**Hand-over after the visit to the fire and rescue station**

The crew search open water at night from a small hovercraft. They need a pan-tilt thermal search head on a mast that one person raises and lowers by hand. The operator steers it from a panel and watches a monitor; both are already aboard.

**What it must do**
- Show a 2 m target at 1,000 m.
- Put the lens at least 2.3 m above the deck when raised. Stowed, the whole unit stays under 1.3 m.
- Pan through at least 150 degrees, in 5 s or less. Tilt at least 25 degrees down and 30 up.
- Keep its aim in a 25 m/s wind, and survive 3 g bumps in that wind with the mast up.
- Never drop on the hand of whoever releases it.
- Show the crew with a visible spot where it is looking, eye-safe to class 2.
- Weigh no more than 4 kg without its cable.

**What it meets**
- Deck: four M8 bolts on a 95 mm square.
- The craft's lead ends in a female eight-pole M12 connector. It brings 12 V behind a 3 A fuse, two position signals and one switching signal, and takes composite video back. The head may draw 20 W.
- Salt spray, full sun, air up to 40 °C. Somebody will tug the cable; allow 30 N.

**Upkeep:** a worn pan or tilt drive is changed at the station with hand tools, without opening the camera's housing.

**Who makes it:** the station's own workshop, two a year. There is no money for moulds or press tools, and the labour is one volunteer's evenings. Flat metal can be cut outside. Apart from the thermal camera itself, this has to be a cheap product.

## Design

## What wind and bumps ask

A 25 m/s wind presses with 0.5 × 1.2 × 25² = 375 Pa. On the raised mast, wind and a 3 g sideways bump give about 200 N m at the deck and 90 N m at the lower sliding joint; both are estimates.

The camera with its cradle weighs about 0.18 kg, so a 3 g bump is 5.3 N; I take 5.5 N. With side wind on the box, the cradle and the cable's plug it is about 8.5 N.

## Choices that set the layout

| Question | Chosen | Alternative | Why it loses |
|---|---|---|---|
| Mast sections | three | two | With the same 180 mm overlap and a lens at 2.3 m, two sections stow at 1.35 m; the limit is 1.3 m |
| Holding a height | pin, corner clamp and drag | friction collar alone | One loosened collar drops the stage |
| Tilt axis | 44 mm ahead of the pan axis | above the pan servo | The cradle swings 17 mm below its axis and the servo stands 23 mm high, so the axis would rise from 33 to at least 40 mm above the yoke's underside |
| Head on the top plate | 30 mm off the mast's centre | centred | The base's 30 mm screw square would land on the walls of the 30 mm tube |
| Pan load | separate ball bearing | servo shaft | The shaft would take about 0.5 N m of bending besides its torque |

The forward tilt axis costs pan torque in side wind. I accept that and size the servo for it.

## A mast that must stand still and not fall

Square tubes of 30, 40 and 50 mm with 2 mm walls leave 3 mm a side for printed guides. The strokes are 664 and 771 mm.

Sliding tubes need play, and play makes a camera nod. All the play therefore lies on the side of one corner. There a knob presses a vee-shaped pad on the inner tube, half way down the overlap, and seats the tube in both guides. 3.6 N m on an M12 stud gives about 3.6 / (0.2 × 0.012) = 1,500 N, or 1,061 N along each face. Over half the overlap, 1,061 N × 0.09 m = 95 N m keeps the joint shut.

A 5 mm index pin carries each stage at five heights. A sprung acetal pad adds about 75 N of drag: its spring, of 1.6 mm wire, is squeezed 3.5 mm at 44 N/mm and presses with about 150 N, and I count half of that as friction at the pad and the guides. The two moving stages weigh about 20 N, and a 3 g bump makes that 3 × 20 = 60 N, so by this estimate they stay up with pin and knob both undone. Wire of 1.4 mm would give only about 40 N: enough with the craft at rest, but in such a bump the stages would slip on to the hand. Lifting both stages takes 75 + 20 = 95 N. One person can do that with two hands, because the index pin stays drawn by itself.

Without gussets, the weld at the foot would see 200,000 / 5,900 mm³ = 34 MPa. Four gussets, 120 mm high and in line with the tube's walls, bring that to about 10 MPa and leave about 30 MPa at their tips.

## Torque at the two axes

Both axes use a 23 × 12 mm digital servo. On its 5.8 V supply it gives 0.19 N m running, 0.57 N m at stall, 385 degrees/s unloaded.

| Case | Pan, N m | Tilt, N m |
|---|---|---|
| Weight at 38 degrees up | – | 0.18 × 9.81 × 0.037 × sin 38° = 0.04 |
| Side wind, level | 375 × 0.0041 m² × 1.5 × 0.044 = 0.10 | – |
| Side wind, nose down (estimate) | 0.16 | – |
| Wind and bump (estimate) | 0.53 | 0.23 |

Wind stays within the running torque. A bump exceeds it briefly and, on the pan axis, comes within 7% of stall by estimate.

The pan servo's shaft should carry torque only. So a 20 × 27 × 4 mm bearing sits in the base drum. The servo's horn is bedded in its seat after the bearing has centred it. For tilt, a pin runs in a 4 × 7 × 2.5 mm bearing on the right, and the pin's shoulder and a thrust face on the left ear take side thrust, with 0.1 mm of end float. The tilt servo's shaft still supports the left side of the cradle: a side bump in wind, 8.5 N about 40 mm above the axis, puts roughly 8.5 × 40 / 33 = 10 N across it, which its own two ball bearings must take.

## Seeing heat and keeping water out

A 12 µm core behind a 9.1 mm lens sees 1.3 mrad a pixel. Ordinary glass blocks thermal radiation, so the germanium lens itself faces the weather. An O-ring on its barrel seals it in an aluminium hood, which also leads heat out of the core.

The box is a one-piece shell on a floor plate, 40 × 110 × 37 mm. A bead of sealant fills the seam. The servo and pointer wires leave through one potted cup, the main cable plugs into a sealed M12 socket, and a membrane lets the box breathe. A 1 mW red laser module, bedded in hot glue beside the cradle, makes the visible spot.

## Materials and processes for two a year

| Pieces | Material | Process and what it asks |
|---|---|---|
| Mast tubes | 6063-T6 | stock tube, sawn and drilled |
| Foot, gussets, plates, tabs, bracket, bearing keeper | 5052-H32 | laser-cut flat, no bends; clamp plates tapped after welding |
| Hook | 6061-T4 rod, 6 mm | bent cold |
| Clamp pads | 6061-T6, anodised | sawn rod, drilled and milled |
| Drag pads, springs | acetal, stainless 304 | sawn rod, coiled wire |
| Guides, cable clips, camera box, core carrier | ASA, for sun | printed |
| Base, horn seat, yoke, yoke floor, cradle | PETG | printed; bearing seats milled or reamed, because a raw print does not hold a press fit |
| Lens hood, pivot pin | 6061-T6 anodised, brass C360 | turned |
| Supply board | FR4 | board line |

Servos, bearings, core, pointer, knobs, plungers, buffers and connectors are bought.

## One cable through 1.4 m of travel

A plain 6 mm cable, 2.3 m long, runs from an M12 plug on the outer tube to the box. It hangs in a bight that rises half as far as the head, passes a flared eye on each bush, and ends in a loose loop for pan and tilt. A clip at each end of the travel keeps pull between them off the connectors.

The board makes 5.8 V for the servos and 5 V for the core. On 6 V the head would draw 12 × 1.7 = 20.4 W with both servos stalled, just over the 20 W allowed. Video has its own coax and return.

## Building it and changing a servo

1. Weld the mast parts, then drill and tap the clamp plates.
2. Fit guides and buffers, nest the tubes, thread the cable and close the clips.
3. Clamp the pan servo between yoke and floor; join them to the base through the bearing, then fit keeper, horn and horn seat from below.
4. Screw tilt servo and box floor to the cradle, and the board to that floor; pot the wires and close the shell.
5. Lower the cradle into the yoke, then fit pin and horn.
6. Bolt the head to the plate from below with three screws. The fourth corner lies over the mast. Then plug in the main cable, and glue and aim the pointer.

Both servos plug in under the cradle's deck, outside the box. For the pan servo, the base comes off the plate, then the spline screw and four yoke screws come out; the bearing stays. For the tilt servo, the horn's two screws come out, an M2 screw draws the pivot pin, the two plug couplings are peeled off their hot glue, and two lug screws free the servo. For either servo, the shrink sleeve that seals its coupling is cut open and renewed.

## Check against the brief

| Target | Verdict |
|---|---|
| Lens at 2.3 m | met: 2.59 m level, 2.56 m with the nose down |
| Stowed under 1.3 m | met: 1.18 m level, 1.22 m over the cable with the nose fully down |
| Pan 150 degrees in 5 s | met: 176 degrees, 3 s at a commanded 60 degrees/s |
| Tilt 25 down, 30 up | met: 30 and 38 |
| 4 kg | met on estimate: 3.1 kg budgeted, perhaps 3.5 with all fittings; to be weighed |
| 2 m target at 1,000 m | to be tested: 1.5 pixels is the bare minimum; if it fails, a 12 mm lens gives 2 |
| Aim in wind | to be tested: the pan drive has 0.19 N m against 0.16 by estimate, but the mast's sway is not worked out |
| 3 g bump in wind | to be tested: 0.53 against 0.57 N m at stall; clamp 95 against 90 N m; too close for estimates, so the pan drive needs more torque or a shorter arm |
| No drop when released | to be tested, wet and dry: 75 N of drag against 60 N in a 3 g bump and 20 N at rest, all by estimate |
| Class 2 spot | class not shown: the limit is 1 mW and the module is rated 1 mW, so it needs a certified maximum from its maker, or less power; how far the spot shows is to be tested |
| M8 bolts, M12 lead | met: four 9 mm holes on a 95 mm square; male eight-pole M12 plug |
| 12 V, 20 W, 3 A fuse | fuse met: 19.4 / 12 = 1.6 A of 3 A; 20 W to be tested: with both servos stalled, 5.8 V instead of 6 V brings them from 2 × 1.3 × 6 = 15.6 W to 2 × 1.26 × 5.8 = 14.6 W, and so the head from 20.4 to 19.4 W by estimate; the draw is to be measured, and a short must still trip their resettable fuses |
| 30 N tug | clips to be tested: estimated at 70 N each; missed on the loop between the upper clip and the camera, where 30 N × 0.094 m = 2.8 N m meets a tilt servo that stalls at 0.57: the loop needs a guard or a breakaway |
| Spray, sun, 40 °C | to be tested; first the heat inside the box must be worked out, where the 5 V regulator alone adds (12 − 5) × 0.27 = 1.9 W if it is fed straight from the 12 V, and the pointer's hot glue, which softens in strong sun, must give way to epoxy |
| Servo change with the box shut | met, at the cost of a new shrink sleeve on the coupling each time |
| Two a year, no moulds | no moulds: met, as none of our own pieces needs a mould or press tool; the volunteer's hours are still to be added up |
| Cheap | not costed: the parts list has to be priced |

The weak spots come from my own choices and stay open. The camera stands wholly above its tilt axis, so bumps load that servo. The servos have no brake and no added seals; I treat them as wearing parts, yet salt spray calls for sealed ones. The lower clamp has only 6% in hand: it needs a longer overlap, for which the lens has 0.26 m of height to spare. At half range a 2 m target covers about three pixels, enough to see but hardly to name. A dead short in a servo lead may also take the picture away until that servo's resettable fuse trips; a current limit on each lead should cure that.

design.py (build123d, millimetres) builds the pieces and their assembly, and ends with product, the parts list, where each made piece names the folder of its shop programs. Its other words: bodies: what moves as one, the first standing still; joins: how the copies of a body hold; joints: a tree, each at 0 in the pose drawn; after: joints that move first; holds_by: the pair that keeps a setting, or hand, or load; stops: copies that meet at the end of a range; springs: their two ends; cables: drawn only; order: each copy with the way it comes from, and how far; show: about six seconds of the product at work; stands: false if it is held, hung or bolted down; mounted: what a wall, door or bench holds; comes_out: pulls right out; yearly: how many are made in a year; spec: the ratings, loads, sizes and flows of such a product; drives: what moves each axis; tools: tool points with their payload. Part 1 of 3:

FILE: design.py
"""Pan-tilt thermal search head on the telescopic mast of a rescue hovercraft."""

import math

from build123d import *


# ---- Print and screw allowances
SLIP = 0.2  # a side, round anything that drops into a printed pocket
LEAD_IN = 0.4
PILOT, TAPPING_CLEAR, TAPPING_HEAD = 1.9, 2.4, (4.2, 1.8)  # ISO 7049 ST2.2
ARM_PILOT = 1.7  # for 2 mm countersunk screws
SHEET_PILOT, SHEET_TIP_HOLE, SHEET_HEAD = 2.3, 3, (5.5, 2.4)  # ISO 7049 ST2.9, in a tube's wall
M3_CLEAR, M25_CLEAR, M2_CLEAR = 3.4, 2.9, 2.4
INSERT_M3, INSERT_M25 = (4, 3), (3.5, 4)  # heat-set inserts: hole, length

# ---- Mast: three square tubes, drawn out by hand, pinned and clamped; it stands stowed
TUBE, MID_TUBE, OUTER_TUBE, TUBE_WALL, TUBE_R = 30, 40, 50, 2, 0.5
OUTER_L, STEP, NECK = 852, 133, 72  # with both stages out, the plate is 2,500 above the deck
FOOT, FOOT_T, FOOT_R, FOOT_BOLTS, FOOT_HOLE = 120, 8, 12, 95, 9  # four M8 deck bolts
GUSSET_W, GUSSET_H, GUSSET_TOE, GUSSET_SNIPE = 30, 120, 4, 5  # one in line with each wall: 200 N m gives 10 MPa in the tube's weld, and 30 in the corners at their tips
GUSSET_OUTLINE = [(0, GUSSET_H), (GUSSET_TOE, GUSSET_H), (GUSSET_W, GUSSET_TOE), (GUSSET_W, 0), (GUSSET_SNIPE, 0), (0, GUSSET_SNIPE)]
DRAIN, DRAIN_Z = 5, 9  # clear of the weld's toe
GUIDE_PLAY, GUIDE_SLIP = 0.6, 0.4  # on the sliding faces and in the seats, all on the clamp's side: in the opposite corner, bush and slider fill the gap
BUSH_L, BUSH_FLANGE, BUSH_SCREW_DROP, BUSH_WINDOW = 110, 4, 7, 13.5
BUSH_EAR_W, BUSH_EAR_T, BUSH_EAR_GAP = 12, 2.4, 0.05
SLIDER_L, SLIDER_FLOOR, CROSS_PIN_D, CROSS_PIN_Z = 70, 3, 4, 11
SLIDER_BOSS_D, SLIDER_BOSS_H, SLIDER_SLOT = 22, 18, 8
BUFFER_D, BUFFER_H = 20, 8
OVERLAP = BUSH_L + SLIDER_L
OUTER_TOP = FOOT_T + OUTER_L
MID_TOP = OUTER_TOP + STEP
PLATE_Z = MID_TOP + NECK
LOWER_SLIDER_Z = FOOT_T + BUFFER_H
UPPER_SLIDER_Z = LOWER_SLIDER_Z + SLIDER_BOSS_H + BUFFER_H
MID_Z, TUBE_Z = LOWER_SLIDER_Z + SLIDER_FLOOR, UPPER_SLIDER_Z + SLIDER_FLOOR
MID_L, TUBE_L = MID_TOP - MID_Z, PLATE_Z - TUBE_Z
LOWER_STROKE, UPPER_STROKE = OUTER_TOP - LOWER_SLIDER_Z - OVERLAP, MID_TOP - UPPER_SLIDER_Z - OVERLAP

# ---- Clamp, drag and lock of each stage; they sit in one plate, whose origin is the outer tube's corner
# The knob presses the inner tube's corner half way down the overlap, and so seats it in both bush and slider, along x and y.
# 3.6 N m on the knob gives 1,500 N, and a joint then stays shut up to 95 N m; wind and bump ask 90 of the lower one.
CLAMP_DROP = OVERLAP / 2
CLAMP_T, CLAMP_LEG, CLAMP_WALL, CLAMP_BOSS_W, CLAMP_REACH = 20, 30, 10, 22, 24
CLAMP_THREAD, CLAMP_PITCH, CLAMP_HOLE, CLAMP_TAPPED = 12, 1.75, 10.4, 21
PAD_D, PAD_L, PAD_VEE = 10, 15, 2.5
PAD_RELIEF, PAD_RELIEF_Z = 2.5, -0.5  # 1,500 N gives 150 MPa at its root and 60 on the flanks
KNOB_D, KNOB_STUD = 50, 25
SIDE_HOLE = 20  # from the corner to the drag pad and to the lock pin
DRAG_REACH, DRAG_TAPPED, DRAG_PAD_D, DRAG_PAD_L, DRAG_SCREW_L = 22, 12, 8, 6, 8
DRAG_THREAD, DRAG_PITCH = 10, 1.5
DRAG_HOLE = DRAG_THREAD - DRAG_PITCH
DRAG_WIRE, DRAG_COILS, DRAG_FREE = 1.6, 5, 16.5  # 150 N on the pad, about 75 N of drag: with knob and pin undone, 20 N of stages and 1 N of cable stay up through a 3 g bump
LOCK_D, LOCK_HOLE, LOCK_DEPTH, LOCK_STROKE, LOCK_STEPS = 5, 5.5, 3, 8, 4
LOCK_THREAD, LOCK_PITCH, LOCK_BODY_H = 10, 1, 14
TUBE_STEP = (MID_TUBE - TUBE) / 2
DRAG_FITTED = TUBE_STEP + DRAG_REACH - DRAG_PAD_L - DRAG_SCREW_L

# ---- Cable way: a plain cable drops from a clip on the top tube through an eye on each bush, hangs in a bight, and rises to a clip on the outer tube
# The bight rises half as far as the head and never reaches an eye. Weight and wind pull 4 N on a clip, which holds about 70.
EYE_REACH, EYE_Y, EYE_D, EYE_H, EYE_BORE, EYE_MOUTH = 16, 18, 30, 16, 18, 24  # flared both ways; the base plug passes
CLIP_W, CLIP_L, CLIP_T, CLIP_PITCH, CLIP_FLARE = 21, 18, 5.5, 13, 1  # one of the two like halves of a clip
CLIP_RIBS, CLIP_RIB_W, CLIP_RIB_PITCH, CLIP_BITE = 3, 2, 5, 0.4  # screwed shut, its ribs sink that far into the cable's jacket all round
CLIP_REACH, CLIP_TAB_LAP, CLIP_TAB_L, CLIP_TAB_R = 13, 10, 34, 3
CLIP_Z, LOW_CLIP_Z = PLATE_Z - 38, OUTER_TOP - 25
BIGHT_R, BIGHT_SPARE = 24, 25
BIGHT_Z = LOW_CLIP_Z - CLIP_L / 2 - BIGHT_SPARE - (LOWER_STROKE + UPPER_STROKE) / 2
LOOP_R, LOOP_DROP, LOOP_TURN = 22, 50, 36  # the loop for pan and tilt
BASE_PLUG_L, BRACKET_X, BRACKET_W, BRACKET_REACH = 42, 5, 24, 19
BRACKET_Y, BRACKET_Z = -OUTER_TUBE / 2 - BRACKET_REACH, LOW_CLIP_Z + CLIP_L / 2 - BASE_PLUG_L

# ---- Top plate and hook
PLATE, PLATE_T, PLATE_R_LEFT, PLATE_R_RIGHT = 90, 3, 15, 22
TAB_W, TAB_H, TAB_R = 18, 20, 1.5
ROD_D, HOOK_Y, HOOK_NECK, HOOK_LEAN, HOOK_TIP = 6, -1.5, 24, 9, 38
HOOK_LEG, HOOK_R = 49, 10
HOOK_X = (PLATE + ROD_D) / 2
WELD_LEG, WELD_RIPPLE, ROD_WELD_LEG = 2.6, 3, 3.8
TAB_WELD_L, ROD_WELD_L = TAB_W - ROD_WELD_LEG, TAB_H
EDGE_WELD, TAB_BEAD_L = (4.5, 9), TAB_W - TAB_R

# ---- Micro servo, 23 x 12 mm class; heights are from the bottom of its case
SERVO_L, SERVO_W, SERVO_NOSE = 22.8, 12.2, 5.9
SERVO_MID = SERVO_L / 2 - SERVO_NOSE
LUG_Z, LUG_T, LUG_SPAN, LUG_PITCH = 19, 2.4, 32, 28
CASE_H, DOME_H, SPLINE_H, SPLINE_D, SPLINE_TEETH = 23, 26.2, 29.6, 4.8, 20
LEAD_Z, WIRE_D = 2.5, 1.2
HUB_D, HORN_SEAT, HORN_Z, HORN_T, HORN_W = 7, 31.3, 31.8, 1.6, 4.6
CROSS_REACH, CROSS_HOLES = 9.3, 6.5

# ---- Base
PAN_X, PAN_Y, PAN_POSE = -20.5, -22, 22
PAN_SWEEP, PAN_MIDDLE = 176, 90 - PAN_POSE  # at mid travel the head looks along +x, so the cable's tail only swings where the plate is short
BASE_PITCH, FLANGE_T, BASE_LUG_D, DRUM_D, DRUM_H, DRUM_GAP = 30, 2, 7.6, 33.5, 16, 0.4
RACE_BORE, RACE_D, RACE_W, RACE_TIGHT = 20, 27, 4, 0.06  # ball bearing 6704 in milled seats; it takes the head's weight and its 0.5 N m in wind and bump
INNER_SHOULDER, OUTER_SHOULDER, DRUM_LIP = 22.4, 24.4, 1.2
KEEPER_T, KEEPER_BORE, KEEPER_PINCH, KEEPER_SCREWS = 1.5, 9, 0.2, [(-8, 0), (0, 8), (8, 0)]
KEEPER_CLEAR, KEEPER_SINK = 2.2, 4
HORN_TURN, SEAT_PLAY, SEAT_DRAIN = 45, 0.15, 3
SEAT_ACCESS, SEAT_GRIP_D, SEAT_GRIP_DEPTH, SEAT_GRIP_R = 6, 4, 4, 8.5  # a hole that passes the spline screw and its driver, and two for the tips of pliers
SEAT_SCREW_TURNS, SEAT_SCREW_Z, SEAT_SCREW_R = (90, 180), 4.6, DRUM_D / 2 - 0.4
YOKE_Z, RACE_Z = DRUM_H + DRUM_GAP, DRUM_H - DRUM_LIP - RACE_W
SPIGOT_SHOULDER, SPIGOT_END = RACE_Z + RACE_W - YOKE_Z, RACE_Z + KEEPER_PINCH - YOKE_Z  # in the yoke's frame
BASE_SCREWS = [(x * BASE_PITCH / 2, y * BASE_PITCH / 2) for x, y in ((-1, -1), (-1, 1), (1, -1))]  # the fourth corner lies over the mast

# ---- Yoke; its origin is on the pan axis, under its floor, and it faces -y
YOKE_W, YOKE_FRONT, YOKE_BACK, YOKE_R = 39, -23, 13, 1.5
FLOOR_T, SILL_Z, ARM_T, NOSE_R, RIB_T, RIB_W = 4, 9.6, 2.9, 5.5, 4, 3.5
TILT_Y, TILT_Z = -44, 33
ARM_KNEE, ARM_SHOULDER, ARM_HEEL = (-30.5, 26), (-23, 38.5), (YOKE_BACK, 13)
ARM_WINDOW = [(-20.5, 10.5), (7, 10.5), (-24.5, 28.5)]
CROSSBAR_W, CROSSBAR_T, CROSSBAR_SLOPE, CROSSBAR_REACH, CROSSBAR_ANGLE = 8.5, 5.5, -50, 17, -18
CROSSBAR_BOSS_R, CROSSBAR_MOUTH = 9, 2.7
CROSSBAR = (TILT_Y + CROSSBAR_REACH * math.cos(math.radians(CROSSBAR_ANGLE)), TILT_Z + CROSSBAR_REACH * math.sin(math.radians(CROSSBAR_ANGLE)))
FLOOR_SCREWS = [(x, -17) for x in (-14.8, 14.8)]
REAR_FLOOR_SCREWS, REAR_BOSS_D, REAR_BOSS_Z = [(x, 9) for x in (-12.5, 12.5)], 5.6, 10.4  # over the drum, so they go in from above, with the camera's nose down
PAN_SERVO_Z = FLOOR_T + LUG_Z
LUG_POCKET, LEAD_NOTCH = 32.9, (4.6, 2.6)  # for lugs of 32 to 32.5; the notch lets the servo's lead pass with the case
LUG_PAD, LUG_PAD_SQUEEZE = (11, 3.6, 2), 0.4  # two rubber pads press the lugs on to the floor, a layer more or less
PIN_D, PIN_SINK, PIN_SPOT, HUB_HOLE = 5, 0.3, 8, 7.2
PULLER_THREAD, PULLER_PITCH = 2, 0.4  # a screw in it draws the pivot pin when the tilt servo is changed
BEARING_BORE, BEARING_D, BEARING_W, BEARING_FLANGE = 4, 7, 2.5, (8.2, 0.6)  # MF74ZZ
BEARING_SEAT = BEARING_D - 0.03  # reamed, for a press fit

# ---- Cradle; its origin, and the camera's, is the middle of the tilt axis
SIDE_PLAY = 0.3
END_FLOAT, EAR_SLOT, EAR_TIP = 0.1, 5.4, 4.5  # the pivot pin is pressed in until that float is left at the left ear, whose slot passes the servo's spline
CRADLE_W = YOKE_W - 2 * ARM_T - 2 * SIDE_PLAY
CHEEK_T, CHEEK_FRONT, CHEEK_R, CHEEK_RIM, EAR_R = 2.7, -23.5, 15, 3, 6
CRADLE_BOTTOM, DECK_Z, DECK_T, DECK_BACK, DECK_R = -12, 25, 3, 22, 5
WALL_FRONT, WALL_BACK = -10.5, -SERVO_W / 2 - SLIP
CHEEK_EDGE, BAY_R = 0.5, 1.5
CHEEK_WINDOWS = [(-7.5, 4), (9, 19)]
TIE_SLOT = (11.5, -17, 1.8, 5)
TILT_SERVO_X = CRADLE_W / 2 - CHEEK_T - SIDE_PLAY
LUG_BOSS_L = 9
DECK_SCREWS = [(-6.5, (WALL_FRONT + WALL_BACK) / 2), (6.5, (WALL_FRONT + WALL_BACK) / 2), (0, 18.6)]
DECK_BOSS, DECK_PILOT_L = (5.6, 4.5), 6.2  # the pilots are blind
COUPLING, COUPLING_Y = (18, 4.2, 8.6), {"tilt": 8.8, "pan": 13.3}  # the servos' leads plug in under the deck, outside the sealed box
COUPLING_Z = DECK_Z - DECK_T - COUPLING[2] / 2

# ---- Camera
BOX_W, BOX_L, BOX_H, BOX_R, BOX_WALL, BOX_FLOOR_T = 40, 110, 37, 7, 2.4, 2.4
BOX_FRONT, SEAM_Z, BOX_TOP = -BOX_L / 2, DECK_Z + BOX_FLOOR_T, DECK_Z + BOX_H
LIP_T, LIP_H, SEAM_LAND, SEAM_BEAD_H = 1.3, 2.6, 1.2, 1  # a bead of sealant lies all round in a rebate of the shell's rim
LENS_Z, LENS_D = 42.5, 7
HOOD_D, HOOD_PROUD, HOOD_MOUTH, HOOD_THROAT, HOOD_CONE, HOOD_RING = 21.5, 9, 18.5, 13, 5.5, 23.4
HOOD_FLANGE, HOOD_FLANGE_T, LEDGE_Z, LEDGE_T, LEDGE_GAP = 25, 2.6, 1, 0.8, 0.4
BARREL_D, MOUNT_D, CORE, CORE_L, CORE_PITCH = 12, 16, 26, 22, 20
SEAL_CORD, GLAND_D, GLAND_L = 1.5, 14.4, 2.4  # ISO 3601 O-ring on the barrel, squeezed 20% radially wherever the core stands along its axis
BARREL_Y = BOX_FRONT - LEDGE_Z + LEDGE_GAP
CARRIER_Y, CARRIER_T, CARRIER_TOP, CORE_SCREW_SINK = -45, 10, 58, 2.2
CORE_Y = CARRIER_Y + CARRIER_T / 2
SIDE_SCREW_Z = 44
UNDER_SCREWS = [(-6, CARRIER_Y), (6, CARRIER_Y)]
REAR_SCREW_X, REAR_SCREW_Z, REAR_LUG = 9.8, SEAM_Z + 4, (7, 7, 7.5)  # through the rear wall, into two lugs of the floor
REAR_LUG_Y = BOX_L / 2 - BOX_WALL - SLIP
BOARD_W, BOARD_L, BOARD_T, BOARD_R, BOARD_Y, BOARD_Z = 31, 44, 1.6, 2, 8, 33.2
BOARD_HOLES = [(x, y) for x in (-12.5, 12.5) for y in (-19, 19)]
BOARD_PLUGS = {"main": (0, 18.3, 8), "core": (0, -18.3, 4), "pan": (-9.6, 12, 3), "tilt": (0, 12, 3), "pointer": (9.6, 12, 2)}  # x, y, poles
PH_PITCH, PH_DEPTH, PH_H = 2, 4.5, 8  # JST PH
ENTRY_AT, ENTRY, ENTRY_WALL, ENTRY_H, WIRE_PITCH = (8, 35), (9, 5.5), 1.4, 5, 1.8  # the slot passes a PH plug; its cup is poured full of sealant round eight wires
ENTRY_WIRES = [((column - 1.5) * WIRE_PITCH, row * WIRE_PITCH / 2) for row in (-1, 1) for column in range(4)]
VENT_AT, VENT_HOLE, VENT_D, VENT_T = (-8, 38), 2.5, 10, 0.3  # a membrane lets the box breathe, so that it draws no water as it cools
SOCKET_Z, SOCKET_THREAD, SOCKET_FLAT, SOCKET_L, SOCKET_FLANGE, SOCKET_NUT_T = 41, 12, 11, 14, (16.5, 2.5), 2.5  # M12 x 1, IEC 61076-2-101
SOCKET_SEAL, SOCKET_GROOVE = (13, 1), (1.3, 0.8)  # ISO 3601 O-ring: bore, cord; its groove: width, depth
PLUG_D, PLUG_L, PLUG_GRIP, CABLE_D, SLEEVE_D = 14, 34, 7, 6, 7.5
PLUG_Y = BOX_L / 2 - BOX_WALL + SOCKET_L - PLUG_GRIP
BOOT = [(27, 0, 0, 15), (34, 0, 0, 15.2), (40, -0.3, -0.1, 14.8), (46, -0.9, -0.5, 14), (52, -1.7, -1.2, 12), (58, -2.7, -2, 9)]  # at each turn of tape: along the plug, sideways, droop, diameter
TAPE_LAP = 0.3
DESICCANT = (22, 30, 5)

# ---- Pointer, its tape and its bed of glue
POINTER_X, POINTER_NOSE, POINTER_Z, POINTER_D, POINTER_L = 20, -44, 17, 6.5, 36
POINTER_LIP, POINTER_SEAM, POINTER_NOTCH = (5.9, 1), (8, 0.5), (0.7, 0.6)  # the nose's lip: across, long; the lens cap's seam: behind the nose, wide; the lens ring's notch: wide, deep
TAPE_AT, TAPE_L, TAPE_D, TAPE_RISE = 11, 9, 11.5, 1.5
TAIL = [(-2, 0, 0, 7.3), (2, 0, -0.2, 7.1), (6, 0, -1.5, 6.2), (10, 0, -3.4, 4.6)]  # behind the pointer, sideways, droop, diameter
TAIL_BORE, POINTER_PLUG, POINTER_PLUG_TIGHT = 3.2, (4.2, 3, 4), 0.06  # the plug stands half in the pointer, under the tape
GLUE_ROWS = [(-26, 14.5, 17, 2.8, 4.5), (-24.5, 15.5, 16.5, 5, 7), (-20.5, 19, 16.5, 7, 7.5), (-15.5, 21, 19, 6, 8.5), (-11, 22, 24.5, 5, 7.5), (-6, 22.5, 29, 4, 4.5), (-4, 22, 29.5, 2.2, 2.4)]  # y, x, z, half axes
SIDE_DAB = [(0, 4), (4, 1.5), (3, -3.5), (1.2, -6.5), (0.8, -12), (-0.8, -12), (-1.2, -6.5), (-3, -3.5), (-4, 1.5)]
UNDER_DAB = [(-13, -1), (-10, -6), (-2, -5), (5, -5), (10, -1), (8, 7), (0, 8.5), (-8, 6.5)]
WIRE_DAB = [(-6.2, 0), (-4.6, -3.6), (4.6, -3.6), (6.2, 0), (4.6, 3.6), (-4.6, 3.6)]
DAB_H, DAB_BUMP, DAB_BUMP_R = 2.5, 0.7, 3
SCREW_HEAD, SCREW_CAP = (4.7, 1.5), (6.4, 2.8)  # ISO 7380 M2.5, and the sealant over a head: across, high

UP = (Align.CENTER, Align.CENTER, Align.MIN)
DOWN = (Align.CENTER, Align.CENTER, Align.MAX)


# ---- Mast

def make_foot():
    with BuildPart() as foot:
        with BuildSketch():
            RectangleRounded(FOOT, FOOT, FOOT_R)
            with GridLocations(FOOT_BOLTS, FOOT_BOLTS, 2, 2):
                Circle(FOOT_HOLE / 2, mode=Mode.SUBTRACT)
        extrude(amount=FOOT_T)
    return foot.part


def bore(size):
    return size - 2 * TUBE_WALL


def ear_span(size):
    return size + 2 * (BUSH_EAR_GAP + BUSH_EAR_T)


def make_gusset():
    with BuildPart() as gusset:
        with BuildSketch():
            Polygon(*GUSSET_OUTLINE[::-1], align=None)
        extrude(amount=PLATE_T)
    return gusset.part


def lock_holes(inner, stroke, start, outer_top):
    """x and z, in a sliding tube that starts at that height, of the holes that its lock pin enters."""
    return [(inner / 2 + TUBE_STEP - SIDE_HOLE, outer_top - CLAMP_DROP - start - stroke * k / LOCK_STEPS) for k in range(LOCK_STEPS + 1)]


MID_LOCKS, TOP_LOCKS = lock_holes(MID_TUBE, LOWER_STROKE, MID_Z, OUTER_TOP), lock_holes(TUBE, UPPER_STROKE, TUBE_Z, MID_TOP)


def clamp_axes(corner, z):
    """Planes on the corner and on the two faces beside it, looking outward: knob, drag pad, lock pin."""
    return (Plane((corner, corner, z), x_dir=(0, 0, 1), z_dir=(1, 1, 0)), Plane((corner, corner - SIDE_HOLE, z), z_dir=(1, 0, 0)), Plane((corner - SIDE_HOLE, corner, z), z_dir=(0, 1, 0)))


def square_tube(size, length, guides=False, locks=()):
    """guides: another tube slides in it; locks: its own lock holes, if it slides."""
    with BuildPart() as tube:
        with BuildSketch():
            RectangleRounded(size, size, TUBE_R)
            Rectangle(bore(size), bore(size), mode=Mode.SUBTRACT)
        extrude(amount=length)
        if guides:
            with BuildSketch(Plane.XZ), Locations((0, length - BUSH_SCREW_DROP)):
                Circle(SHEET_PILOT / 2)
            extrude(amount=size, both=True, mode=Mode.SUBTRACT)
            for axis, d in zip(clamp_axes(size / 2, length - CLAMP_DROP), (CLAMP_HOLE, DRAG_HOLE, LOCK_HOLE)):
                with Locations(axis):
                    Hole(d / 2, 2 * TUBE_STEP)
        if locks:
            with BuildSketch(Plane.YZ), Locations((0, CROSS_PIN_Z - SLIDER_FLOOR)):
                Circle(CROSS_PIN_D / 2)
            extrude(amount=size, both=True, mode=Mode.SUBTRACT)
            with BuildSketch(Plane.XZ), Locations(*locks):
                Circle(LOCK_HOLE / 2)
            extrude(amount=-size, mode=Mode.SUBTRACT)
    return tube.part


def make_outer_tube():
    with BuildPart() as tube:
        add(square_tube(OUTER_TUBE, OUTER_L, guides=True))
        with BuildSketch(Plane.YZ), Locations((0, DRAIN_Z)):
            Circle(DRAIN / 2)
        extrude(amount=-OUTER_TUBE, mode=Mode.SUBTRACT)
    return tube.part


def make_middle_tube():
    return square_tube(MID_TUBE, MID_L, guides=True, locks=MID_LOCKS)


def make_top_tube():
    return square_tube(TUBE, TUBE_L, locks=TOP_LOCKS)


def guide_square(size, play, radius=0):
    """A square whose two sides by the clamp are moved out by play."""
    with BuildSketch() as square:
        with Locations((play / 2, play / 2)):
            Rectangle(size + play, size + play)
        if radius:
            fillet(square.vertices(), radius)
    return square.sketch


def eye_centre(outer):
    return -outer / 2 - EYE_REACH, EYE_Y


def guide_bush(inner, outer):
    with BuildPart() as bush:
        extrude(guide_square(bore(outer), -GUIDE_SLIP, 1), amount=-BUSH_L)
        chamfer(bush.edges().group_by(Axis.Z)[0], 0.6)
        with BuildSketch():  # the flange, and the neck of the cable's eye
            RectangleRounded(outer, outer, 1)
            with Locations((eye_centre(outer)[0], outer / 2)):
                Rectangle(EYE_REACH + TUBE_WALL, outer / 2 - EYE_Y + EYE_D / 2, align=(Align.MIN, Align.MAX))
        extrude(amount=BUSH_FLANGE)
        eye = Plane((*eye_centre(outer), BUSH_FLANGE - EYE_H / 2), x_dir=(1, 0, 0), z_dir=(0, -1, 0))
        with Locations(eye.origin):
            Cylinder(EYE_D / 2, EYE_H)
        with BuildSketch(eye):
            with BuildLine():
                waist = ThreePointArc((EYE_MOUTH / 2, -EYE_H / 2), (EYE_BORE / 2, 0), (EYE_MOUTH / 2, EYE_H / 2))
                Polyline(waist @ 1, (0, EYE_H / 2), (0, -EYE_H / 2), waist @ 0)
            make_face()
        revolve(axis=Axis(eye.origin, (0, 0, 1)), mode=Mode.SUBTRACT)
        extrude(guide_square(inner, GUIDE_PLAY), amount=BUSH_L, both=True, mode=Mode.SUBTRACT)
        chamfer(bush.faces().sort_by(Axis.Z)[-1].inner_wires().sort_by(Axis.X)[-1].edges(), 0.6)
        with BuildSketch(Plane.XZ), Locations((0, -BUSH_SCREW_DROP)):
            Circle(SHEET_TIP_HOLE / 2)
        extrude(amount=outer, both=True, mode=Mode.SUBTRACT)
        for side in (-1, 1):  # two ears reach down outside the tube
            with BuildSketch(Plane.XZ.offset(side * ear_span(outer) / 2)), Locations((0, -BUSH_SCREW_DROP)):
                Circle(BUSH_EAR_W / 2)
                Rectangle(BUSH_EAR_W, BUSH_SCREW_DROP + BUSH_FLANGE, align=(Align.CENTER, Align.MIN))
                Circle(M3_CLEAR / 2, mode=Mode.SUBTRACT)
            extrude(amount=-side * BUSH_EAR_T)
            with Locations((0, side * outer / 2, 0)):
                Box(BUSH_EAR_W, BUSH_EAR_T, BUSH_FLANGE, align=UP)
        for axis, d in zip(clamp_axes(outer / 2, -CLAMP_DROP)[1:], (DRAG_HOLE, LOCK_HOLE)):
            with Locations(axis):
                Hole(d / 2 + 2 * SLIP, 3 * TUBE_STEP)
        for wall, way in ((Plane.YZ, 1), (Plane.XZ, -1)):  # the clamp pad's window in the corner, with a roof of 45 degrees
            with BuildSketch(wall.offset(way * inner / 2)), Locations((outer / 2, -CLAMP_DROP)):
                RegularPolygon(BUSH_WINDOW, 4)
            extrude(amount=way * TUBE_STEP, mode=Mode.SUBTRACT)
    return bush.part


def make_upper_bush():
    return guide_bush(TUBE, MID_TUBE)


def make_lower_bush():
    return guide_bush(MID_TUBE, OUTER_TUBE)


def slider(inner, outer):
    """A cup round the tube's end. Its boss carries the cross pin, backs its own buffer and takes that of the next stage."""
    with BuildPart() as cup:
        extrude(guide_square(bore(outer), -GUIDE_PLAY, 1), amount=SLIDER_L)
        chamfer(cup.edges().group_by(Axis.Z)[0], 0.6)
        with BuildSketch(Plane.XY.offset(SLIDER_FLOOR)):
            add(guide_square(inner, GUIDE_SLIP))
        extrude(amount=SLIDER_L, mode=Mode.SUBTRACT)
        chamfer(cup.edges().group_by(Axis.Z)[-1], LEAD_IN)
        Cylinder(SLIDER_BOSS_D / 2, SLIDER_BOSS_H, align=UP)
        with Locations((outer / 2 + TUBE_STEP - SIDE_HOLE, bore(inner) / 2 - 1.5, 0)):  # the slot drains the tube, and passes the tip of the lower lock pin
            Box(SLIDER_SLOT, inner, SLIDER_L, align=(Align.CENTER, Align.MIN, Align.MIN), mode=Mode.SUBTRACT)
        with BuildSketch(Plane.YZ), Locations((0, CROSS_PIN_Z)):
            Circle(CROSS_PIN_D / 2 + SLIP)
        extrude(amount=outer, both=True, mode=Mode.SUBTRACT)
    return cup.part


def make_upper_slider():
    return slider(TUBE, MID_TUBE)


def make_lower_slider():
    return slider(MID_TUBE, OUTER_TUBE)


def clamp_outline():
    """Clockwise: the lock's leg, the knob's boss on the diagonal, the drag's boss."""
    root, (near, far) = CLAMP_WALL - CLAMP_BOSS_W / math.sqrt(2), ((CLAMP_REACH + side * CLAMP_BOSS_W / 2) / math.sqrt(2) for side in (-1, 1))
    drag = CLAMP_LEG - 2 * SIDE_HOLE
    return [(-CLAMP_LEG, CLAMP_WALL), (root, CLAMP_WALL), (near, far), (far, near), (CLAMP_WALL, root), (CLAMP_WALL, drag), (DRAG_REACH, drag), (DRAG_REACH, -CLAMP_LEG), (0, -CLAMP_LEG), (0, 0), (-CLAMP_LEG, 0)]


def make_clamp_plate():
    knob, drag, lock = clamp_axes(0, CLAMP_T / 2)
    with BuildPart() as plate:
        with BuildSketch():
            Polygon(*clamp_outline()[::-1], align=None)
        extrude(amount=CLAMP_T)
        for axis, reach, core, d, tapped in ((knob, CLAMP_REACH, CLAMP_HOLE, CLAMP_THREAD, CLAMP_TAPPED), (drag, DRAG_REACH, DRAG_HOLE, DRAG_THREAD, DRAG_TAPPED)):
            with Locations(axis.offset(reach)):
                CounterBoreHole(core / 2, d / 2, tapped, reach + core)
        with Locations(lock.offset(CLAMP_WALL)):
            Hole(LOCK_THREAD / 2, CLAMP_WALL)
    return plate.part


def make_clamp_pad():
    """Its vee, whose bottom is the origin, straddles the inner tube's corner. A cross hole relieves the root, so that only the flanks bear."""
    with BuildPart() as pad:
        with Locations((0, 0, -PAD_VEE)):
            Cylinder(PAD_D / 2, PAD_L, align=UP)
        with BuildSketch(Plane.YZ):
            Polygon((0, 0), (-PAD_D, -PAD_D), (PAD_D, -PAD_D), align=None)
            with Locations((0, PAD_RELIEF_Z)):
                Circle(PAD_RELIEF / 2)
        extrude(amount=PAD_D, both=True, mode=Mode.SUBTRACT)
    return pad.part


def make_drag_pad():
    with BuildPart() as pad:
        Cylinder(DRAG_PAD_D / 2, DRAG_PAD_L, align=UP)
    return pad.part


def make_drag_spring():
    with BuildPart() as spring:
        Cylinder(DRAG_PAD_D / 2, DRAG_FITTED, align=UP)
        Hole(DRAG_PAD_D / 2 - DRAG_WIRE)
    return spring.part


def make_clip_tab():
    """It laps the tube's side, and its origin lies under the cable."""
    with BuildPart() as tab:
        with BuildSketch():
            with Locations((CLIP_REACH + CLIP_TAB_LAP, 0)):
                RectangleRounded(CLIP_TAB_L, CLIP_L, CLIP_TAB_R, align=(Align.MAX, Align.CENTER))
            with GridLocations(CLIP_PITCH, 0, 2, 1):
                Circle(SHEET_PILOT / 2, mode=Mode.SUBTRACT)
        extrude(amount=PLATE_T)
    return tab.part


def make_cable_clip():
    """One half, with its back on z = 0; the cable runs along y."""
    with BuildPart() as clip:
        with BuildSketch():
            RectangleRounded(CLIP_W, CLIP_L, CLIP_TAB_R)
            with GridLocations(CLIP_PITCH, 0, 2, 1):
                Circle(M3_CLEAR / 2, mode=Mode.SUBTRACT)
        extrude(amount=CLIP_T)
        with BuildSketch(Plane.XY.offset(CLIP_T)):
            land, end = CLIP_L / 2 - CLIP_FLARE, CLIP_L / 2
            Polygon((0, -end), (CABLE_D / 2 + CLIP_FLARE, -end), (CABLE_D / 2, -land), (CABLE_D / 2, land), (CABLE_D / 2 + CLIP_FLARE, end), (0, end), align=None)
            with Locations((CABLE_D / 2, 0)), GridLocations(0, CLIP_RIB_PITCH, 1, CLIP_RIBS):
                RectangleRounded(2 * CLIP_BITE, CLIP_RIB_W, 0.3, mode=Mode.SUBTRACT)
        revolve(axis=Axis((0, 0, CLIP_T), (0, 1, 0)), mode=Mode.SUBTRACT)
    return clip.part


def socket_hole():
    """The D of an M12 panel socket."""
    with BuildSketch() as hole:
        Circle(SOCKET_THREAD / 2 + SLIP)
        with Locations((0, SOCKET_FLAT - SOCKET_THREAD / 2 + SLIP)):
            Rectangle(SOCKET_THREAD, SOCKET_THREAD, align=(Align.CENTER, Align.MIN), mode=Mode.SUBTRACT)
    return hole.sketch


def make_socket_bracket():
    with BuildPart() as bracket:
        with BuildSketch():
            Circle(BRACKET_W / 2)
            Rectangle(BRACKET_W, BRACKET_REACH, align=(Align.CENTER, Align.MAX))
            add(socket_hole(), mode=Mode.SUBTRACT)
        extrude(amount=PLATE_T)
    return bracket.part


def make_top_plate():
    with BuildPart() as plate:
        with BuildSketch() as outline:
            Rectangle(PLATE, PLATE)
            fillet(outline.vertices().group_by(Axis.X)[0], PLATE_R_LEFT)
            fillet(outline.vertices().group_by(Axis.X)[-1], PLATE_R_RIGHT)
            with Locations((PAN_X, PAN_Y)), Locations(*BASE_SCREWS):
                Circle(M3_CLEAR / 2, mode=Mode.SUBTRACT)
        extrude(amount=PLATE_T)
    return plate.part


def make_hook_tab():
    with BuildPart() as tab:
        with BuildSketch() as outline:
            Rectangle(TAB_W, TAB_H, align=(Align.MAX, Align.MAX))
            fillet(outline.vertices().group_by(Axis.X)[0].sort_by(Axis.Y)[0], TAB_R)
        extrude(amount=PLATE_T)
    return tab.part


def make_hook():
    lean = math.radians(HOOK_LEAN)
    down, across = Vector(0, -math.sin(lean), -math.cos(lean)), Vector(-1, 0, 0)
    with BuildPart() as hook:
        with BuildLine() as path:
            neck = Line((0, 0, 0), (0, 0, -HOOK_NECK))
            kink = TangentArc(neck @ 1, neck @ 1 + Vector(0, math.cos(lean) - 1, -math.sin(lean)) * HOOK_R, tangent=(0, 0, -1))
            leg = Line(kink @ 1, kink @ 1 + down * HOOK_LEG)
            bow = ThreePointArc(leg @ 1, leg @ 1 + (down + across) * HOOK_R, leg @ 1 + across * 2 * HOOK_R)
            Line(bow @ 1, bow @ 1 - down * HOOK_TIP)
        with BuildSketch():
            Circle(ROD_D / 2)
        sweep(path=path.line)
        chamfer(hook.faces().filter_by(GeomType.PLANE).edges(), 0.5)
    return hook.part


def weld_bead(length, leg, arc):
    """An undressed TIG fillet along x, with its ripples."""
    count = round(length / WELD_RIPPLE)
    stops = [(length * (k / count - 0.5), leg * (0.9 if 0 < k < count else 0.4)) for k in range(count + 1)]
    with BuildPart() as bead:
        with BuildSketch():
            with BuildLine():
                Polyline(stops[0], (-length / 2, 0), (length / 2, 0), stops[-1])
                for start, end in zip(stops, stops[1:]):
                    SagittaArc(start, end, 0.1 * leg)
            make_face()
        revolve(axis=Axis.X, revolution_arc=arc)
    return bead.part


def make_tube_weld():
    return weld_bead(TUBE, WELD_LEG, 90)


def make_tab_weld():
    return weld_bead(TAB_WELD_L, WELD_LEG, 90)


def make_rod_weld():
    with BuildPart() as bead:
        add(weld_bead(ROD_WELD_L, ROD_WELD_LEG, 180))
        with Locations((0, ROD_D / 2, -PLATE_T / 2)):
            Cylinder(ROD_D / 2, 2 * ROD_WELD_L, rotation=(0, 90, 0), mode=Mode.SUBTRACT)
    return bead.part


def make_edge_weld():
    """The fillet between the hook's head and the plate's edge."""
    with BuildPart() as bead:
        with BuildSketch():
            Ellipse(*EDGE_WELD)
            with Locations((0, PLATE_T / 2)):
                Rectangle(2 * ROD_D, 2 * ROD_D, align=(Align.MIN, Align.MIN), mode=Mode.INTERSECT)
            with Locations((ROD_D / 2, 0)):
                Circle(ROD_D / 2, mode=Mode.SUBTRACT)
        extrude(amount=PLATE_T / 2, both=True)
    return bead.part


def make_tab_bead():
    """The run along the tab's lower edge."""
    return weld_bead(TAB_BEAD_L, PLATE_T / 2, 180)


# ---- Pan joint

def cross_outline(grow=0):
    with BuildSketch() as cross:
        for turn in (0, 90):
            SlotOverall(2 * (CROSS_REACH + grow), HORN_W + 2 * grow, rotation=turn)
        Circle(HUB_D / 2 + 0.5 + grow)
    return cross.sketch


def arm_outline(grow=0):
    with BuildSketch() as arm:
        Circle(HUB_D / 2 + 0.5 + grow)
        with Locations((CROSSBAR_REACH / 2, 0)):
            SlotCenterToCenter(CROSSBAR_REACH, HORN_W + 2 * grow)
    return arm.sketch


PAN_HORN_TOP = YOKE_Z + PAN_SERVO_Z - HORN_Z  # above the plate
SEAT_SCREWS = [Rot(0, 0, turn) * Pos(SEAT_SCREW_R, 0, SEAT_SCREW_Z) * Rot(0, 90, 0) for turn in SEAT_SCREW_TURNS]


def make_base():
    with BuildPart() as base:
        with BuildSketch():
            RectangleRounded(BASE_PITCH + BASE_LUG_D, BASE_PITCH + BASE_LUG_D, BASE_LUG_D / 2)
        extrude(amount=FLANGE_T)
        with Locations(*BASE_SCREWS):
            Cylinder(BASE_LUG_D / 2, INSERT_M3[1], align=UP)
        Cylinder(DRUM_D / 2, DRUM_H, align=UP)
        chamfer(base.edges().group_by(Axis.Z)[-1], LEAD_IN)
        loose, tight, top = RACE_D + 2 * SEAT_PLAY, RACE_D - RACE_TIGHT, RACE_Z + RACE_W
        add(turned((0, 0), (loose + 2 * LEAD_IN, 0), (loose, LEAD_IN), (loose, RACE_Z), (tight, RACE_Z + LEAD_IN), (tight, top), (OUTER_SHOULDER, top), (OUTER_SHOULDER, DRUM_H), (0, DRUM_H)), mode=Mode.SUBTRACT)
        with Locations(*BASE_SCREWS):
            Hole(INSERT_M3[0] / 2)
        with Locations(*SEAT_SCREWS):
            Hole(TAPPING_CLEAR / 2, DRUM_D / 4)
            Cylinder(TAPPING_HEAD[0] / 2 + SLIP, 1, align=UP, mode=Mode.SUBTRACT)
        Box(BASE_PITCH, SEAT_DRAIN, 1, align=(Align.MIN, Align.CENTER, Align.MIN), mode=Mode.SUBTRACT)  # the horn seat's drain
    return base.part


def make_horn_seat():
    """It goes into the drum from below: its rim holds the bearing's outer ring against the lip, and its pocket keys the horn.
    With the spline screw out, the servo lifts out of the horn; with the two seat screws out as well, seat and horn draw off as one."""
    with BuildPart() as seat:
        Cylinder(RACE_D / 2, RACE_Z, align=UP)
        chamfer(seat.edges().filter_by(GeomType.CIRCLE), 0.3)
        with Locations((0, 0, RACE_Z)):
            Hole(OUTER_SHOULDER / 2, RACE_Z - PAN_HORN_TOP)
        with BuildSketch(Plane.XY.offset(PAN_HORN_TOP)):
            add(cross_outline(SLIP), rotation=HORN_TURN)
        extrude(amount=-HORN_T - SLIP, mode=Mode.SUBTRACT)
        with Locations(*SEAT_SCREWS):
            Hole(PILOT / 2, 9)
        with Locations(Plane((0, 0, 0), z_dir=(0, 0, -1))):
            CounterSinkHole(SEAT_ACCESS / 2, SEAT_ACCESS / 2 + LEAD_IN, RACE_Z, 90)
        with PolarLocations(SEAT_GRIP_R, 2, HORN_TURN):
            Cylinder(SEAT_GRIP_D / 2, SEAT_GRIP_DEPTH, align=UP, mode=Mode.SUBTRACT)
        with Locations((CROSS_REACH, 0)):
            Hole(SEAT_DRAIN / 2)
        Box(RACE_D, SEAT_DRAIN, 1, align=(Align.MIN, Align.CENTER, Align.MIN), mode=Mode.SUBTRACT)
    return seat.part


def make_bearing_keeper():
    """It clamps the bearing's inner ring on the yoke floor's spigot."""
    with BuildPart() as keeper:
        Cylinder(INNER_SHOULDER / 2, KEEPER_T, align=UP)
        Hole(KEEPER_BORE / 2)
        with Locations(*[Plane((x, y, 0), z_dir=(0, 0, -1)) for x, y in KEEPER_SCREWS]):
            CounterSinkHole(KEEPER_CLEAR / 2, KEEPER_SINK / 2, KEEPER_T, 90)
    return keeper.part


def yoke_plan():
    """The outline that the yoke shares with its floor, with the window for the servo's case."""
    with BuildSketch() as plan:
        with Locations((0, (YOKE_FRONT + YOKE_BACK) / 2)):
            RectangleRounded(YOKE_W, YOKE_BACK - YOKE_FRONT, YOKE_R)
        with Locations((0, -SERVO_MID)):
            Rectangle(SERVO_W + 2 * SLIP, SERVO_L + 2 * SLIP, mode=Mode.SUBTRACT)
    return plan.sketch


def make_yoke_floor():
    with BuildPart() as floor:
        extrude(yoke_plan(), amount=FLOOR_T)
        chamfer(floor.faces().sort_by(Axis.Z)[0].outer_wire().edges(), 0.8)
        shoulder, end, seat = SPIGOT_SHOULDER, SPIGOT_END, RACE_BORE + RACE_TIGHT
        add(turned((0, end), (seat - 2 * LEAD_IN, end), (seat, end + LEAD_IN), (seat, shoulder), (INNER_SHOULDER, shoulder), (INNER_SHOULDER, 0), (0, 0)))  # the bearing's spigot
        with BuildSketch(), Locations((0, -RACE_D / 2)):  # room for the servo's gear housing
            SlotCenterToCenter(RACE_D, 2 * SERVO_NOSE + SLIP, rotation=90)
        extrude(amount=end, mode=Mode.SUBTRACT)
        with Locations((0, -SERVO_MID, 0)):
            Box(SERVO_W + 2 * SLIP, SERVO_L + 2 * SLIP, 2 * SLIP, align=DOWN, mode=Mode.SUBTRACT)
        with Locations(*[(x, y, end) for x, y in KEEPER_SCREWS]):
            Cylinder(ARM_PILOT / 2, 5, align=UP, mode=Mode.SUBTRACT)
        with Locations((0, -SERVO_MID, FLOOR_T)):
            Box(SERVO_W + 2 * SLIP, LUG_POCKET, LUG_T, align=DOWN, mode=Mode.SUBTRACT)
        with Locations(Plane.XY.rotated((0, 180, 0))), Locations(*FLOOR_SCREWS):
            CounterBoreHole(TAPPING_CLEAR / 2, 5 / 2, TAPPING_HEAD[1] - 0.2)
        with Locations(*REAR_FLOOR_SCREWS):
            Hole(INSERT_M25[0] / 2)
    return floor.part


def arm_window():
    with BuildSketch() as window:
        Polygon(*ARM_WINDOW, align=None)
        with Locations(CROSSBAR):
            Circle(CROSSBAR_BOSS_R, mode=Mode.SUBTRACT)
        fillet(window.vertices(), 1.2)
    return window.sketch


def make_yoke():
    side, ankle = YOKE_W / 2, (YOKE_FRONT, FLOOR_T + 2)
    with BuildPart() as yoke:
        with BuildSketch(Plane.YZ):
            with BuildLine():
                FilletPolyline((TILT_Y, TILT_Z - NOSE_R), ARM_KNEE, ankle, (YOKE_FRONT, FLOOR_T), radius=5)
                Line((YOKE_FRONT, FLOOR_T), (YOKE_BACK, FLOOR_T))
                FilletPolyline((YOKE_BACK, FLOOR_T), ARM_HEEL, ARM_SHOULDER, (TILT_Y, TILT_Z + NOSE_R), radius=5)
                CenterArc((TILT_Y, TILT_Z), NOSE_R, 90, 180)
            make_face()
        extrude(amount=side, both=True)
        chamfer([edge for face in yoke.faces().filter_by(Axis.X) for edge in face.edges() if edge.center().Z > FLOOR_T], 0.5)
        with BuildSketch(Plane.YZ):
            add(arm_window())
        extrude(amount=side, both=True, mode=Mode.SUBTRACT)
        with BuildSketch(Plane.XZ) as gap:
            with Locations((0, SILL_Z)):
                Rectangle(YOKE_W - 2 * RIB_T, 2 * TILT_Z, align=(Align.CENTER, Align.MIN))
            fillet(gap.vertices().group_by(Axis.Y)[0], 2)
        extrude(amount=-2 * TILT_Y, both=True, mode=Mode.SUBTRACT)
        with BuildSketch(Plane.YZ):  # only the front struts keep the thickness of a rib
            with Locations((0, SILL_Z + 2)):
                Rectangle(-3 * TILT_Y, TILT_Z, align=(Align.CENTER, Align.MIN))
            Polygon((ankle[0] - RIB_W, ankle[1]), (ankle[0] + RIB_W, ankle[1]), CROSSBAR, (CROSSBAR[0] - RIB_W, CROSSBAR[1]), (ARM_KNEE[0] - RIB_W, ARM_KNEE[1] - RIB_W), align=None, mode=Mode.SUBTRACT)
        extrude(amount=side - ARM_T, both=True, mode=Mode.SUBTRACT)
        with BuildSketch(Plane.YZ), Locations(CROSSBAR):
            SlotOverall(CROSSBAR_W, CROSSBAR_T, rotation=CROSSBAR_SLOPE)
        extrude(amount=side - 1, both=True)
        with Locations((0, -SERVO_MID, FLOOR_T)):
            Box(SERVO_W + 2 * SLIP, SERVO_L + 2 * SLIP, SILL_Z, align=UP, mode=Mode.SUBTRACT)
            Box(SERVO_W + 2 * SLIP, LUG_SPAN, LUG_PAD[2] - LUG_PAD_SQUEEZE, align=UP, mode=Mode.SUBTRACT)
        chamfer(yoke.faces().sort_by(Axis.Z)[0].inner_wires()[0].edges().filter_by(Axis.Y), LEAD_IN)
        with Locations((0, SERVO_NOSE + SLIP, FLOOR_T)):
            Box(*LEAD_NOTCH, SILL_Z, align=(Align.CENTER, Align.MIN, Align.MIN), mode=Mode.SUBTRACT)
        with Locations(*[(x, y, FLOOR_T) for x, y in FLOOR_SCREWS]):
            Cylinder(PILOT / 2, 7, align=UP, mode=Mode.SUBTRACT)
        with Locations(*[(x, y, REAR_BOSS_Z) for x, y in REAR_FLOOR_SCREWS]):
            Cylinder(REAR_BOSS_D / 2, REAR_BOSS_Z - FLOOR_T, align=DOWN)
            Hole(M25_CLEAR / 2, REAR_BOSS_Z)
        for way in (-1, 1):
            with Locations(Plane((way * side, *CROSSBAR), z_dir=(way, 0, 0))):
                CounterSinkHole(ARM_PILOT / 2, CROSSBAR_MOUTH / 2, 9, 90)
        with Locations(Plane((side, TILT_Y, TILT_Z), z_dir=(1, 0, 0))):
            CounterBoreHole(PIN_D / 2, PIN_SPOT / 2, PIN_SINK, RIB_T)
        with BuildSketch(Plane.YZ.offset(TILT_SERVO_X - HORN_Z)), Locations(Location((TILT_Y, TILT_Z), CROSSBAR_ANGLE)):  # seat of the tilt horn
            add(arm_outline(SLIP))
        extrude(amount=-ARM_T, mode=Mode.SUBTRACT)
        with Locations(Plane((TILT_SERVO_X - HORN_Z, TILT_Y, TILT_Z), z_dir=(-1, 0, 0))):
            CounterSinkHole(HUB_HOLE / 2, HUB_D / 2 + LEAD_IN, RIB_T, 90)
    return yoke.part


# ---- Tilt joint

def cheek_outline(inset=0):
    with BuildSketch() as cheek:
        Polygon((CHEEK_FRONT + inset, CRADLE_BOTTOM + inset), (WALL_BACK, CRADLE_BOTTOM + inset), (WALL_BACK, DECK_Z), (CHEEK_FRONT + inset, DECK_Z), align=None)
        fillet(cheek.vertices().group_by(Axis.X)[0].sort_by(Axis.Y)[0], CHEEK_R - inset)
    return cheek.sketch

def make_cradle():
    side, ceiling = CRADLE_W / 2, DECK_Z - DECK_T
    lug_face = TILT_SERVO_X - LUG_Z
    with BuildPart() as cradle:
        with BuildSketch(Plane.YZ):
            add(cheek_outline())
        extrude(amount=side, both=True)
        chamfer([edge for face in cradle.faces().filter_by(Axis.X) for edge in face.edges() if edge.center().Y < WALL_FRONT and edge.center().Z < ceiling], CHEEK_EDGE)
        with BuildPart(mode=Mode.SUBTRACT) as bay:  # blended into cheeks, wall and deck
            with Locations((0, WALL_FRONT, ceiling)):
                Box(CRADLE_W - 2 * CHEEK_T, DECK_Z, 2 * DECK_Z, align=(Align.CENTER, Align.MAX, Align.MAX))
            fillet([edge for edge in bay.edges() if edge.center().Y > CHEEK_FRONT and edge.center().Z > CRADLE_BOTTOM], BAY_R)
        with BuildSketch(Plane.YZ):
            for low, high in CHEEK_WINDOWS:
                with Locations((WALL_FRONT - 0.5, low)):
                    RectangleRounded(WALL_FRONT - 0.5 - CHEEK_FRONT - CHEEK_RIM, high - low, 1.5, align=(Align.MAX, Align.MIN))
            add(cheek_outline(CHEEK_RIM - 0.1), mode=Mode.INTERSECT)
        extrude(amount=side, both=True, mode=Mode.SUBTRACT)
        with BuildSketch(Plane.XY.offset(ceiling)) as deck:
            with Locations((0, WALL_BACK)):
                Rectangle(CRADLE_W, DECK_BACK - WALL_BACK, align=(Align.CENTER, Align.MIN))
            fillet(deck.vertices().group_by(Axis.Y)[-1], DECK_R)
        extrude(amount=DECK_T)
        for face in (side, CHEEK_T - side):  # the right ear carries the idle bearing, and the left one bears on the yoke's arm
            with BuildSketch(Plane.YZ.offset(face)):
                Polygon((WALL_BACK, CRADLE_BOTTOM), (0, -EAR_R / 2), (0, EAR_R / 2), (-EAR_R / 2, EAR_R), (-EAR_R / 2, ceiling), (WALL_BACK, ceiling), align=None)
                Circle(EAR_R)
            extrude(amount=-CHEEK_T)
        with Locations(Plane((-side, 0, 0), z_dir=(-1, 0, 0))):  # the thrust face
            Cone(EAR_R, NOSE_R, SIDE_PLAY - END_FLOAT, align=UP)
        with BuildSketch(Plane.YZ.offset(CHEEK_T - side)):
            Circle(HUB_HOLE / 2 + SLIP)
            half = [(0, EAR_SLOT / 2), (EAR_TIP - LEAD_IN, EAR_SLOT / 2), (EAR_TIP, EAR_SLOT / 2 + LEAD_IN), (EAR_TIP, EAR_R), (2 * EAR_R, EAR_R)]
            Polygon(*[(y, -z) for y, z in half], *half[::-1], align=None)
        extrude(amount=-CHEEK_T - SIDE_PLAY, mode=Mode.SUBTRACT)
        with BuildSketch(Plane.YZ.offset(lug_face)):  # bosses for the servo's lugs
            Polygon((WALL_BACK, CRADLE_BOTTOM), (SERVO_W / 2, CRADLE_BOTTOM), (SERVO_W / 2, ceiling), (WALL_BACK, ceiling), align=None)
            with Locations((0, SERVO_MID)):
                Rectangle(2 * SERVO_W, SERVO_L + 2 * SLIP, mode=Mode.SUBTRACT)
        extrude(amount=LUG_BOSS_L)
        mouth = cradle.edges().filter_by(Axis.X).filter_by_position(Axis.Y, SERVO_W / 2 - SLIP, SERVO_W / 2 + SLIP)
        chamfer(mouth.filter_by_position(Axis.Z, CRADLE_BOTTOM + 1, ceiling - 1), LEAD_IN)
        with Locations(Plane.YZ.offset(lug_face)), Locations((0, SERVO_MID)), GridLocations(0, LUG_PITCH, 1, 2):
            Cylinder(PILOT / 2, LUG_BOSS_L, align=UP, mode=Mode.SUBTRACT)
        with Locations(Plane.YZ.offset(side)):
            CounterBoreHole(BEARING_SEAT / 2, BEARING_FLANGE[0] / 2 + SLIP, BEARING_FLANGE[1], CHEEK_T)
        with Locations(Plane.YZ.offset(side - BEARING_FLANGE[1])):
            CounterSinkHole(BEARING_SEAT / 2, BEARING_SEAT / 2 + 0.2, LEAD_IN, 90)
        with Locations(*[(x, y, ceiling) for x, y in DECK_SCREWS if y > 0]):
            Cylinder(DECK_BOSS[0] / 2, DECK_BOSS[1], align=DOWN)
        with Locations(*[(x, y, DECK_Z) for x, y in DECK_SCREWS]):
            Hole(PILOT / 2, DECK_PILOT_L)
        with BuildSketch(Plane.XY.offset(ceiling)), Locations((0, TIE_SLOT[1])), GridLocations(2 * TIE_SLOT[0], 0, 2, 1):
            Rectangle(*TIE_SLOT[2:])
        extrude(amount=DECK_T, mode=Mode.SUBTRACT)
    return cradle.part


PIN_L = ARM_T - PIN_SINK + SIDE_PLAY
PIN_STUB, PIN_TIGHT = BEARING_W - 0.1, 0.06  # the seat in the yoke is knurled
STUB_PLAY = 0.03  # the stub slides, greased, into the MF74ZZ's inner ring, which stands still under its load: no pressing force crosses the balls
STUB_D = BEARING_BORE - STUB_PLAY


def make_pivot_pin():
    with BuildPart() as pin:
        Cylinder((PIN_D + PIN_TIGHT) / 2, PIN_L, align=DOWN)
        chamfer(pin.edges().sort_by(Axis.Z)[-1], 0.2)
        Cylinder(STUB_D / 2, PIN_STUB, align=UP)
        chamfer(pin.edges().sort_by(Axis.Z)[-1], 0.3)
        Hole(PULLER_THREAD / 2)
    return pin.part


# ---- Camera

def box_plan(inset=0):
    with BuildSketch() as plan:
        RectangleRounded(BOX_W - 2 * inset, BOX_L - 2 * inset, BOX_R - inset)
    return plan.sketch


def make_box_floor():
    with BuildPart() as floor:
        with BuildSketch(Plane.XY.offset(DECK_Z)):
            add(box_plan())
        extrude(amount=BOX_FLOOR_T)
        chamfer(floor.edges().group_by(Axis.Z)[0] + floor.edges().group_by(Axis.Z)[-1], 0.3)
        with BuildSketch(Plane.XY.offset(SEAM_Z)):
            add(box_plan(BOX_WALL + SLIP))
            add(box_plan(BOX_WALL + SLIP + LIP_T), mode=Mode.SUBTRACT)
        extrude(amount=LIP_H)
        with BuildSketch(Plane.XY.offset(SEAM_Z)):
            with Locations((0, REAR_LUG_Y)), GridLocations(2 * REAR_SCREW_X, 0, 2, 1):
                Rectangle(*REAR_LUG[:2], align=(Align.CENTER, Align.MAX))
            add(box_plan(BOX_WALL + SLIP), mode=Mode.INTERSECT)
        extrude(amount=REAR_LUG[2])
        with Locations(*[Plane((side * REAR_SCREW_X, REAR_LUG_Y, REAR_SCREW_Z), z_dir=(0, 1, 0)) for side in (-1, 1)]):
            Hole(INSERT_M25[0] / 2, INSERT_M25[1] + 1.5)
        with BuildSketch(Plane.XY.offset(SEAM_Z)), Locations(ENTRY_AT):
            RectangleRounded(ENTRY[0] + 2 * ENTRY_WALL, ENTRY[1] + 2 * ENTRY_WALL, 1 + ENTRY_WALL)
        extrude(amount=ENTRY_H)
        with BuildSketch(), Locations(ENTRY_AT):
            RectangleRounded(*ENTRY, 1)
        extrude(amount=BOX_TOP, mode=Mode.SUBTRACT)
        with Locations((0, BOARD_Y, SEAM_Z)), Locations(*BOARD_HOLES):
            Cylinder(5.4 / 2, BOARD_Z - SEAM_Z, align=UP)
        with Locations((0, BOARD_Y, BOARD_Z)), Locations(*BOARD_HOLES):
            Hole(PILOT / 2, 7)
        with Locations(*DECK_SCREWS):
            Hole(TAPPING_CLEAR / 2, BOX_TOP)
        with Locations(*UNDER_SCREWS):
            Hole(M25_CLEAR / 2, BOX_TOP)
        with Locations(VENT_AT):
            Hole(VENT_HOLE / 2, BOX_TOP)
    return floor.part


def make_box_shell():
    with BuildPart() as shell:
        with BuildSketch(Plane.XY.offset(SEAM_Z)):
            add(box_plan())
        extrude(amount=BOX_TOP - SEAM_Z)
        chamfer(shell.edges().group_by(Axis.Z)[-1], 0.5)
        with BuildSketch(Plane.XY.offset(SEAM_Z)):
            add(box_plan(BOX_WALL))
        extrude(amount=BOX_TOP - BOX_WALL - SEAM_Z, mode=Mode.SUBTRACT)
        chamfer(shell.faces().sort_by(Axis.Z)[0].outer_wire().edges(), 0.3)
        with BuildSketch(Plane.XY.offset(SEAM_Z)):
            add(box_plan(SEAM_LAND))
        extrude(amount=SEAM_BEAD_H, mode=Mode.SUBTRACT)
        with Locations(Plane((0, BOX_FRONT, LENS_Z), z_dir=(0, -1, 0))):
            CounterSinkHole(HOOD_D / 2 + SLIP, HOOD_RING / 2, BOX_WALL, 90)
        with BuildSketch(Plane.YZ), Locations((CARRIER_Y, SIDE_SCREW_Z)):
            Circle(M25_CLEAR / 2)
        extrude(amount=BOX_W, both=True, mode=Mode.SUBTRACT)
        with BuildSketch(Plane.XZ.offset(-BOX_L / 2)):
            with Locations((0, SOCKET_Z)):
                add(socket_hole())
            with Locations((0, REAR_SCREW_Z)), GridLocations(2 * REAR_SCREW_X, 0, 2, 1):
                Circle(M25_CLEAR / 2)
        extrude(amount=BOX_WALL, mode=Mode.SUBTRACT)
    return shell.part


CARRIER_W = BOX_W - 2 * BOX_WALL - 2 * SLIP


def make_core_carrier():
    with BuildPart() as carrier:
        with Locations((0, CARRIER_Y, SEAM_Z)):
            Box(CARRIER_W, CARRIER_T, CARRIER_TOP - SEAM_Z, align=UP)
        chamfer(carrier.edges().filter_by(Axis.Z).group_by(Axis.Y)[0], 1.2)
        chamfer(carrier.edges().filter_by(Axis.Y).group_by(Axis.Z)[-1], 1)
        with Locations((0, CARRIER_Y, SEAM_Z)), GridLocations(CARRIER_W, 0, 2, 1):  # room for the floor's lip
            Box(4 * LIP_T, CARRIER_T, LIP_H + SLIP, align=UP, mode=Mode.SUBTRACT)
        with Locations(Plane((0, CORE_Y, LENS_Z), z_dir=(0, 1, 0))):
            CounterSinkHole(MOUNT_D / 2 + SLIP, MOUNT_D / 2 + SLIP + LEAD_IN, CARRIER_T, 90)
        with Locations(Plane.XZ.offset(CARRIER_T - CORE_Y)), Locations((0, LENS_Z)), GridLocations(CORE_PITCH, CORE_PITCH, 2, 2):
            CounterBoreHole(M2_CLEAR / 2, 4.4 / 2, CORE_SCREW_SINK)
        with Locations(*[(x, y, SEAM_Z) for x, y in UNDER_SCREWS]):
            Cylinder(INSERT_M25[0] / 2, INSERT_M25[1] + 1.5, align=UP, mode=Mode.SUBTRACT)
        for side in (-1, 1):
            with Locations(Plane((side * CARRIER_W / 2, CARRIER_Y, SIDE_SCREW_Z), z_dir=(side, 0, 0))):
                Hole(INSERT_M25[0] / 2, INSERT_M25[1] + 1.5)
    return carrier.part


def turned(*points):
    """A round piece from its half section: (diameter, height) pairs."""
    with BuildPart() as piece:
        with BuildSketch(Plane.XZ):
            Polygon(*[(d / 2, z) for d, z in points], align=None)
        revolve(axis=Axis.Z)
    return piece.part


HOOD_BACK = -BOX_WALL - HOOD_FLANGE_T
HOOD_BORE = BARREL_D + 0.2


def make_lens_hood():
    """z = 0 is the front of the box. The core's barrel and mount bear on it with thermal paste, so it leads half of the core's 1.2 W outside."""
    gland = HOOD_BACK + GLAND_L
    with BuildPart() as hood:
        add(turned((GLAND_D, HOOD_BACK), (HOOD_FLANGE, HOOD_BACK), (HOOD_FLANGE, -BOX_WALL), (HOOD_D, -BOX_WALL), (HOOD_D, HOOD_PROUD), (HOOD_MOUTH, HOOD_PROUD),
                   (HOOD_THROAT, HOOD_PROUD - HOOD_CONE), (LENS_D, LEDGE_Z + LEDGE_T), (LENS_D, LEDGE_Z), (HOOD_BORE, LEDGE_Z), (HOOD_BORE, gland), (GLAND_D, gland)))
        rims = hood.edges().filter_by(GeomType.CIRCLE).group_by(Axis.Z)
        chamfer([rims[-1].sort_by(SortBy.RADIUS)[-1], rims[0].sort_by(SortBy.RADIUS)[0]], LEAD_IN)
    return hood.part


def make_board():
    with BuildPart() as board:
        with BuildSketch():
            RectangleRounded(BOARD_W, BOARD_L, BOARD_R)
            with Locations(*BOARD_HOLES):
                Circle(TAPPING_CLEAR / 2, mode=Mode.SUBTRACT)
        extrude(amount=BOARD_T)
    return board.part
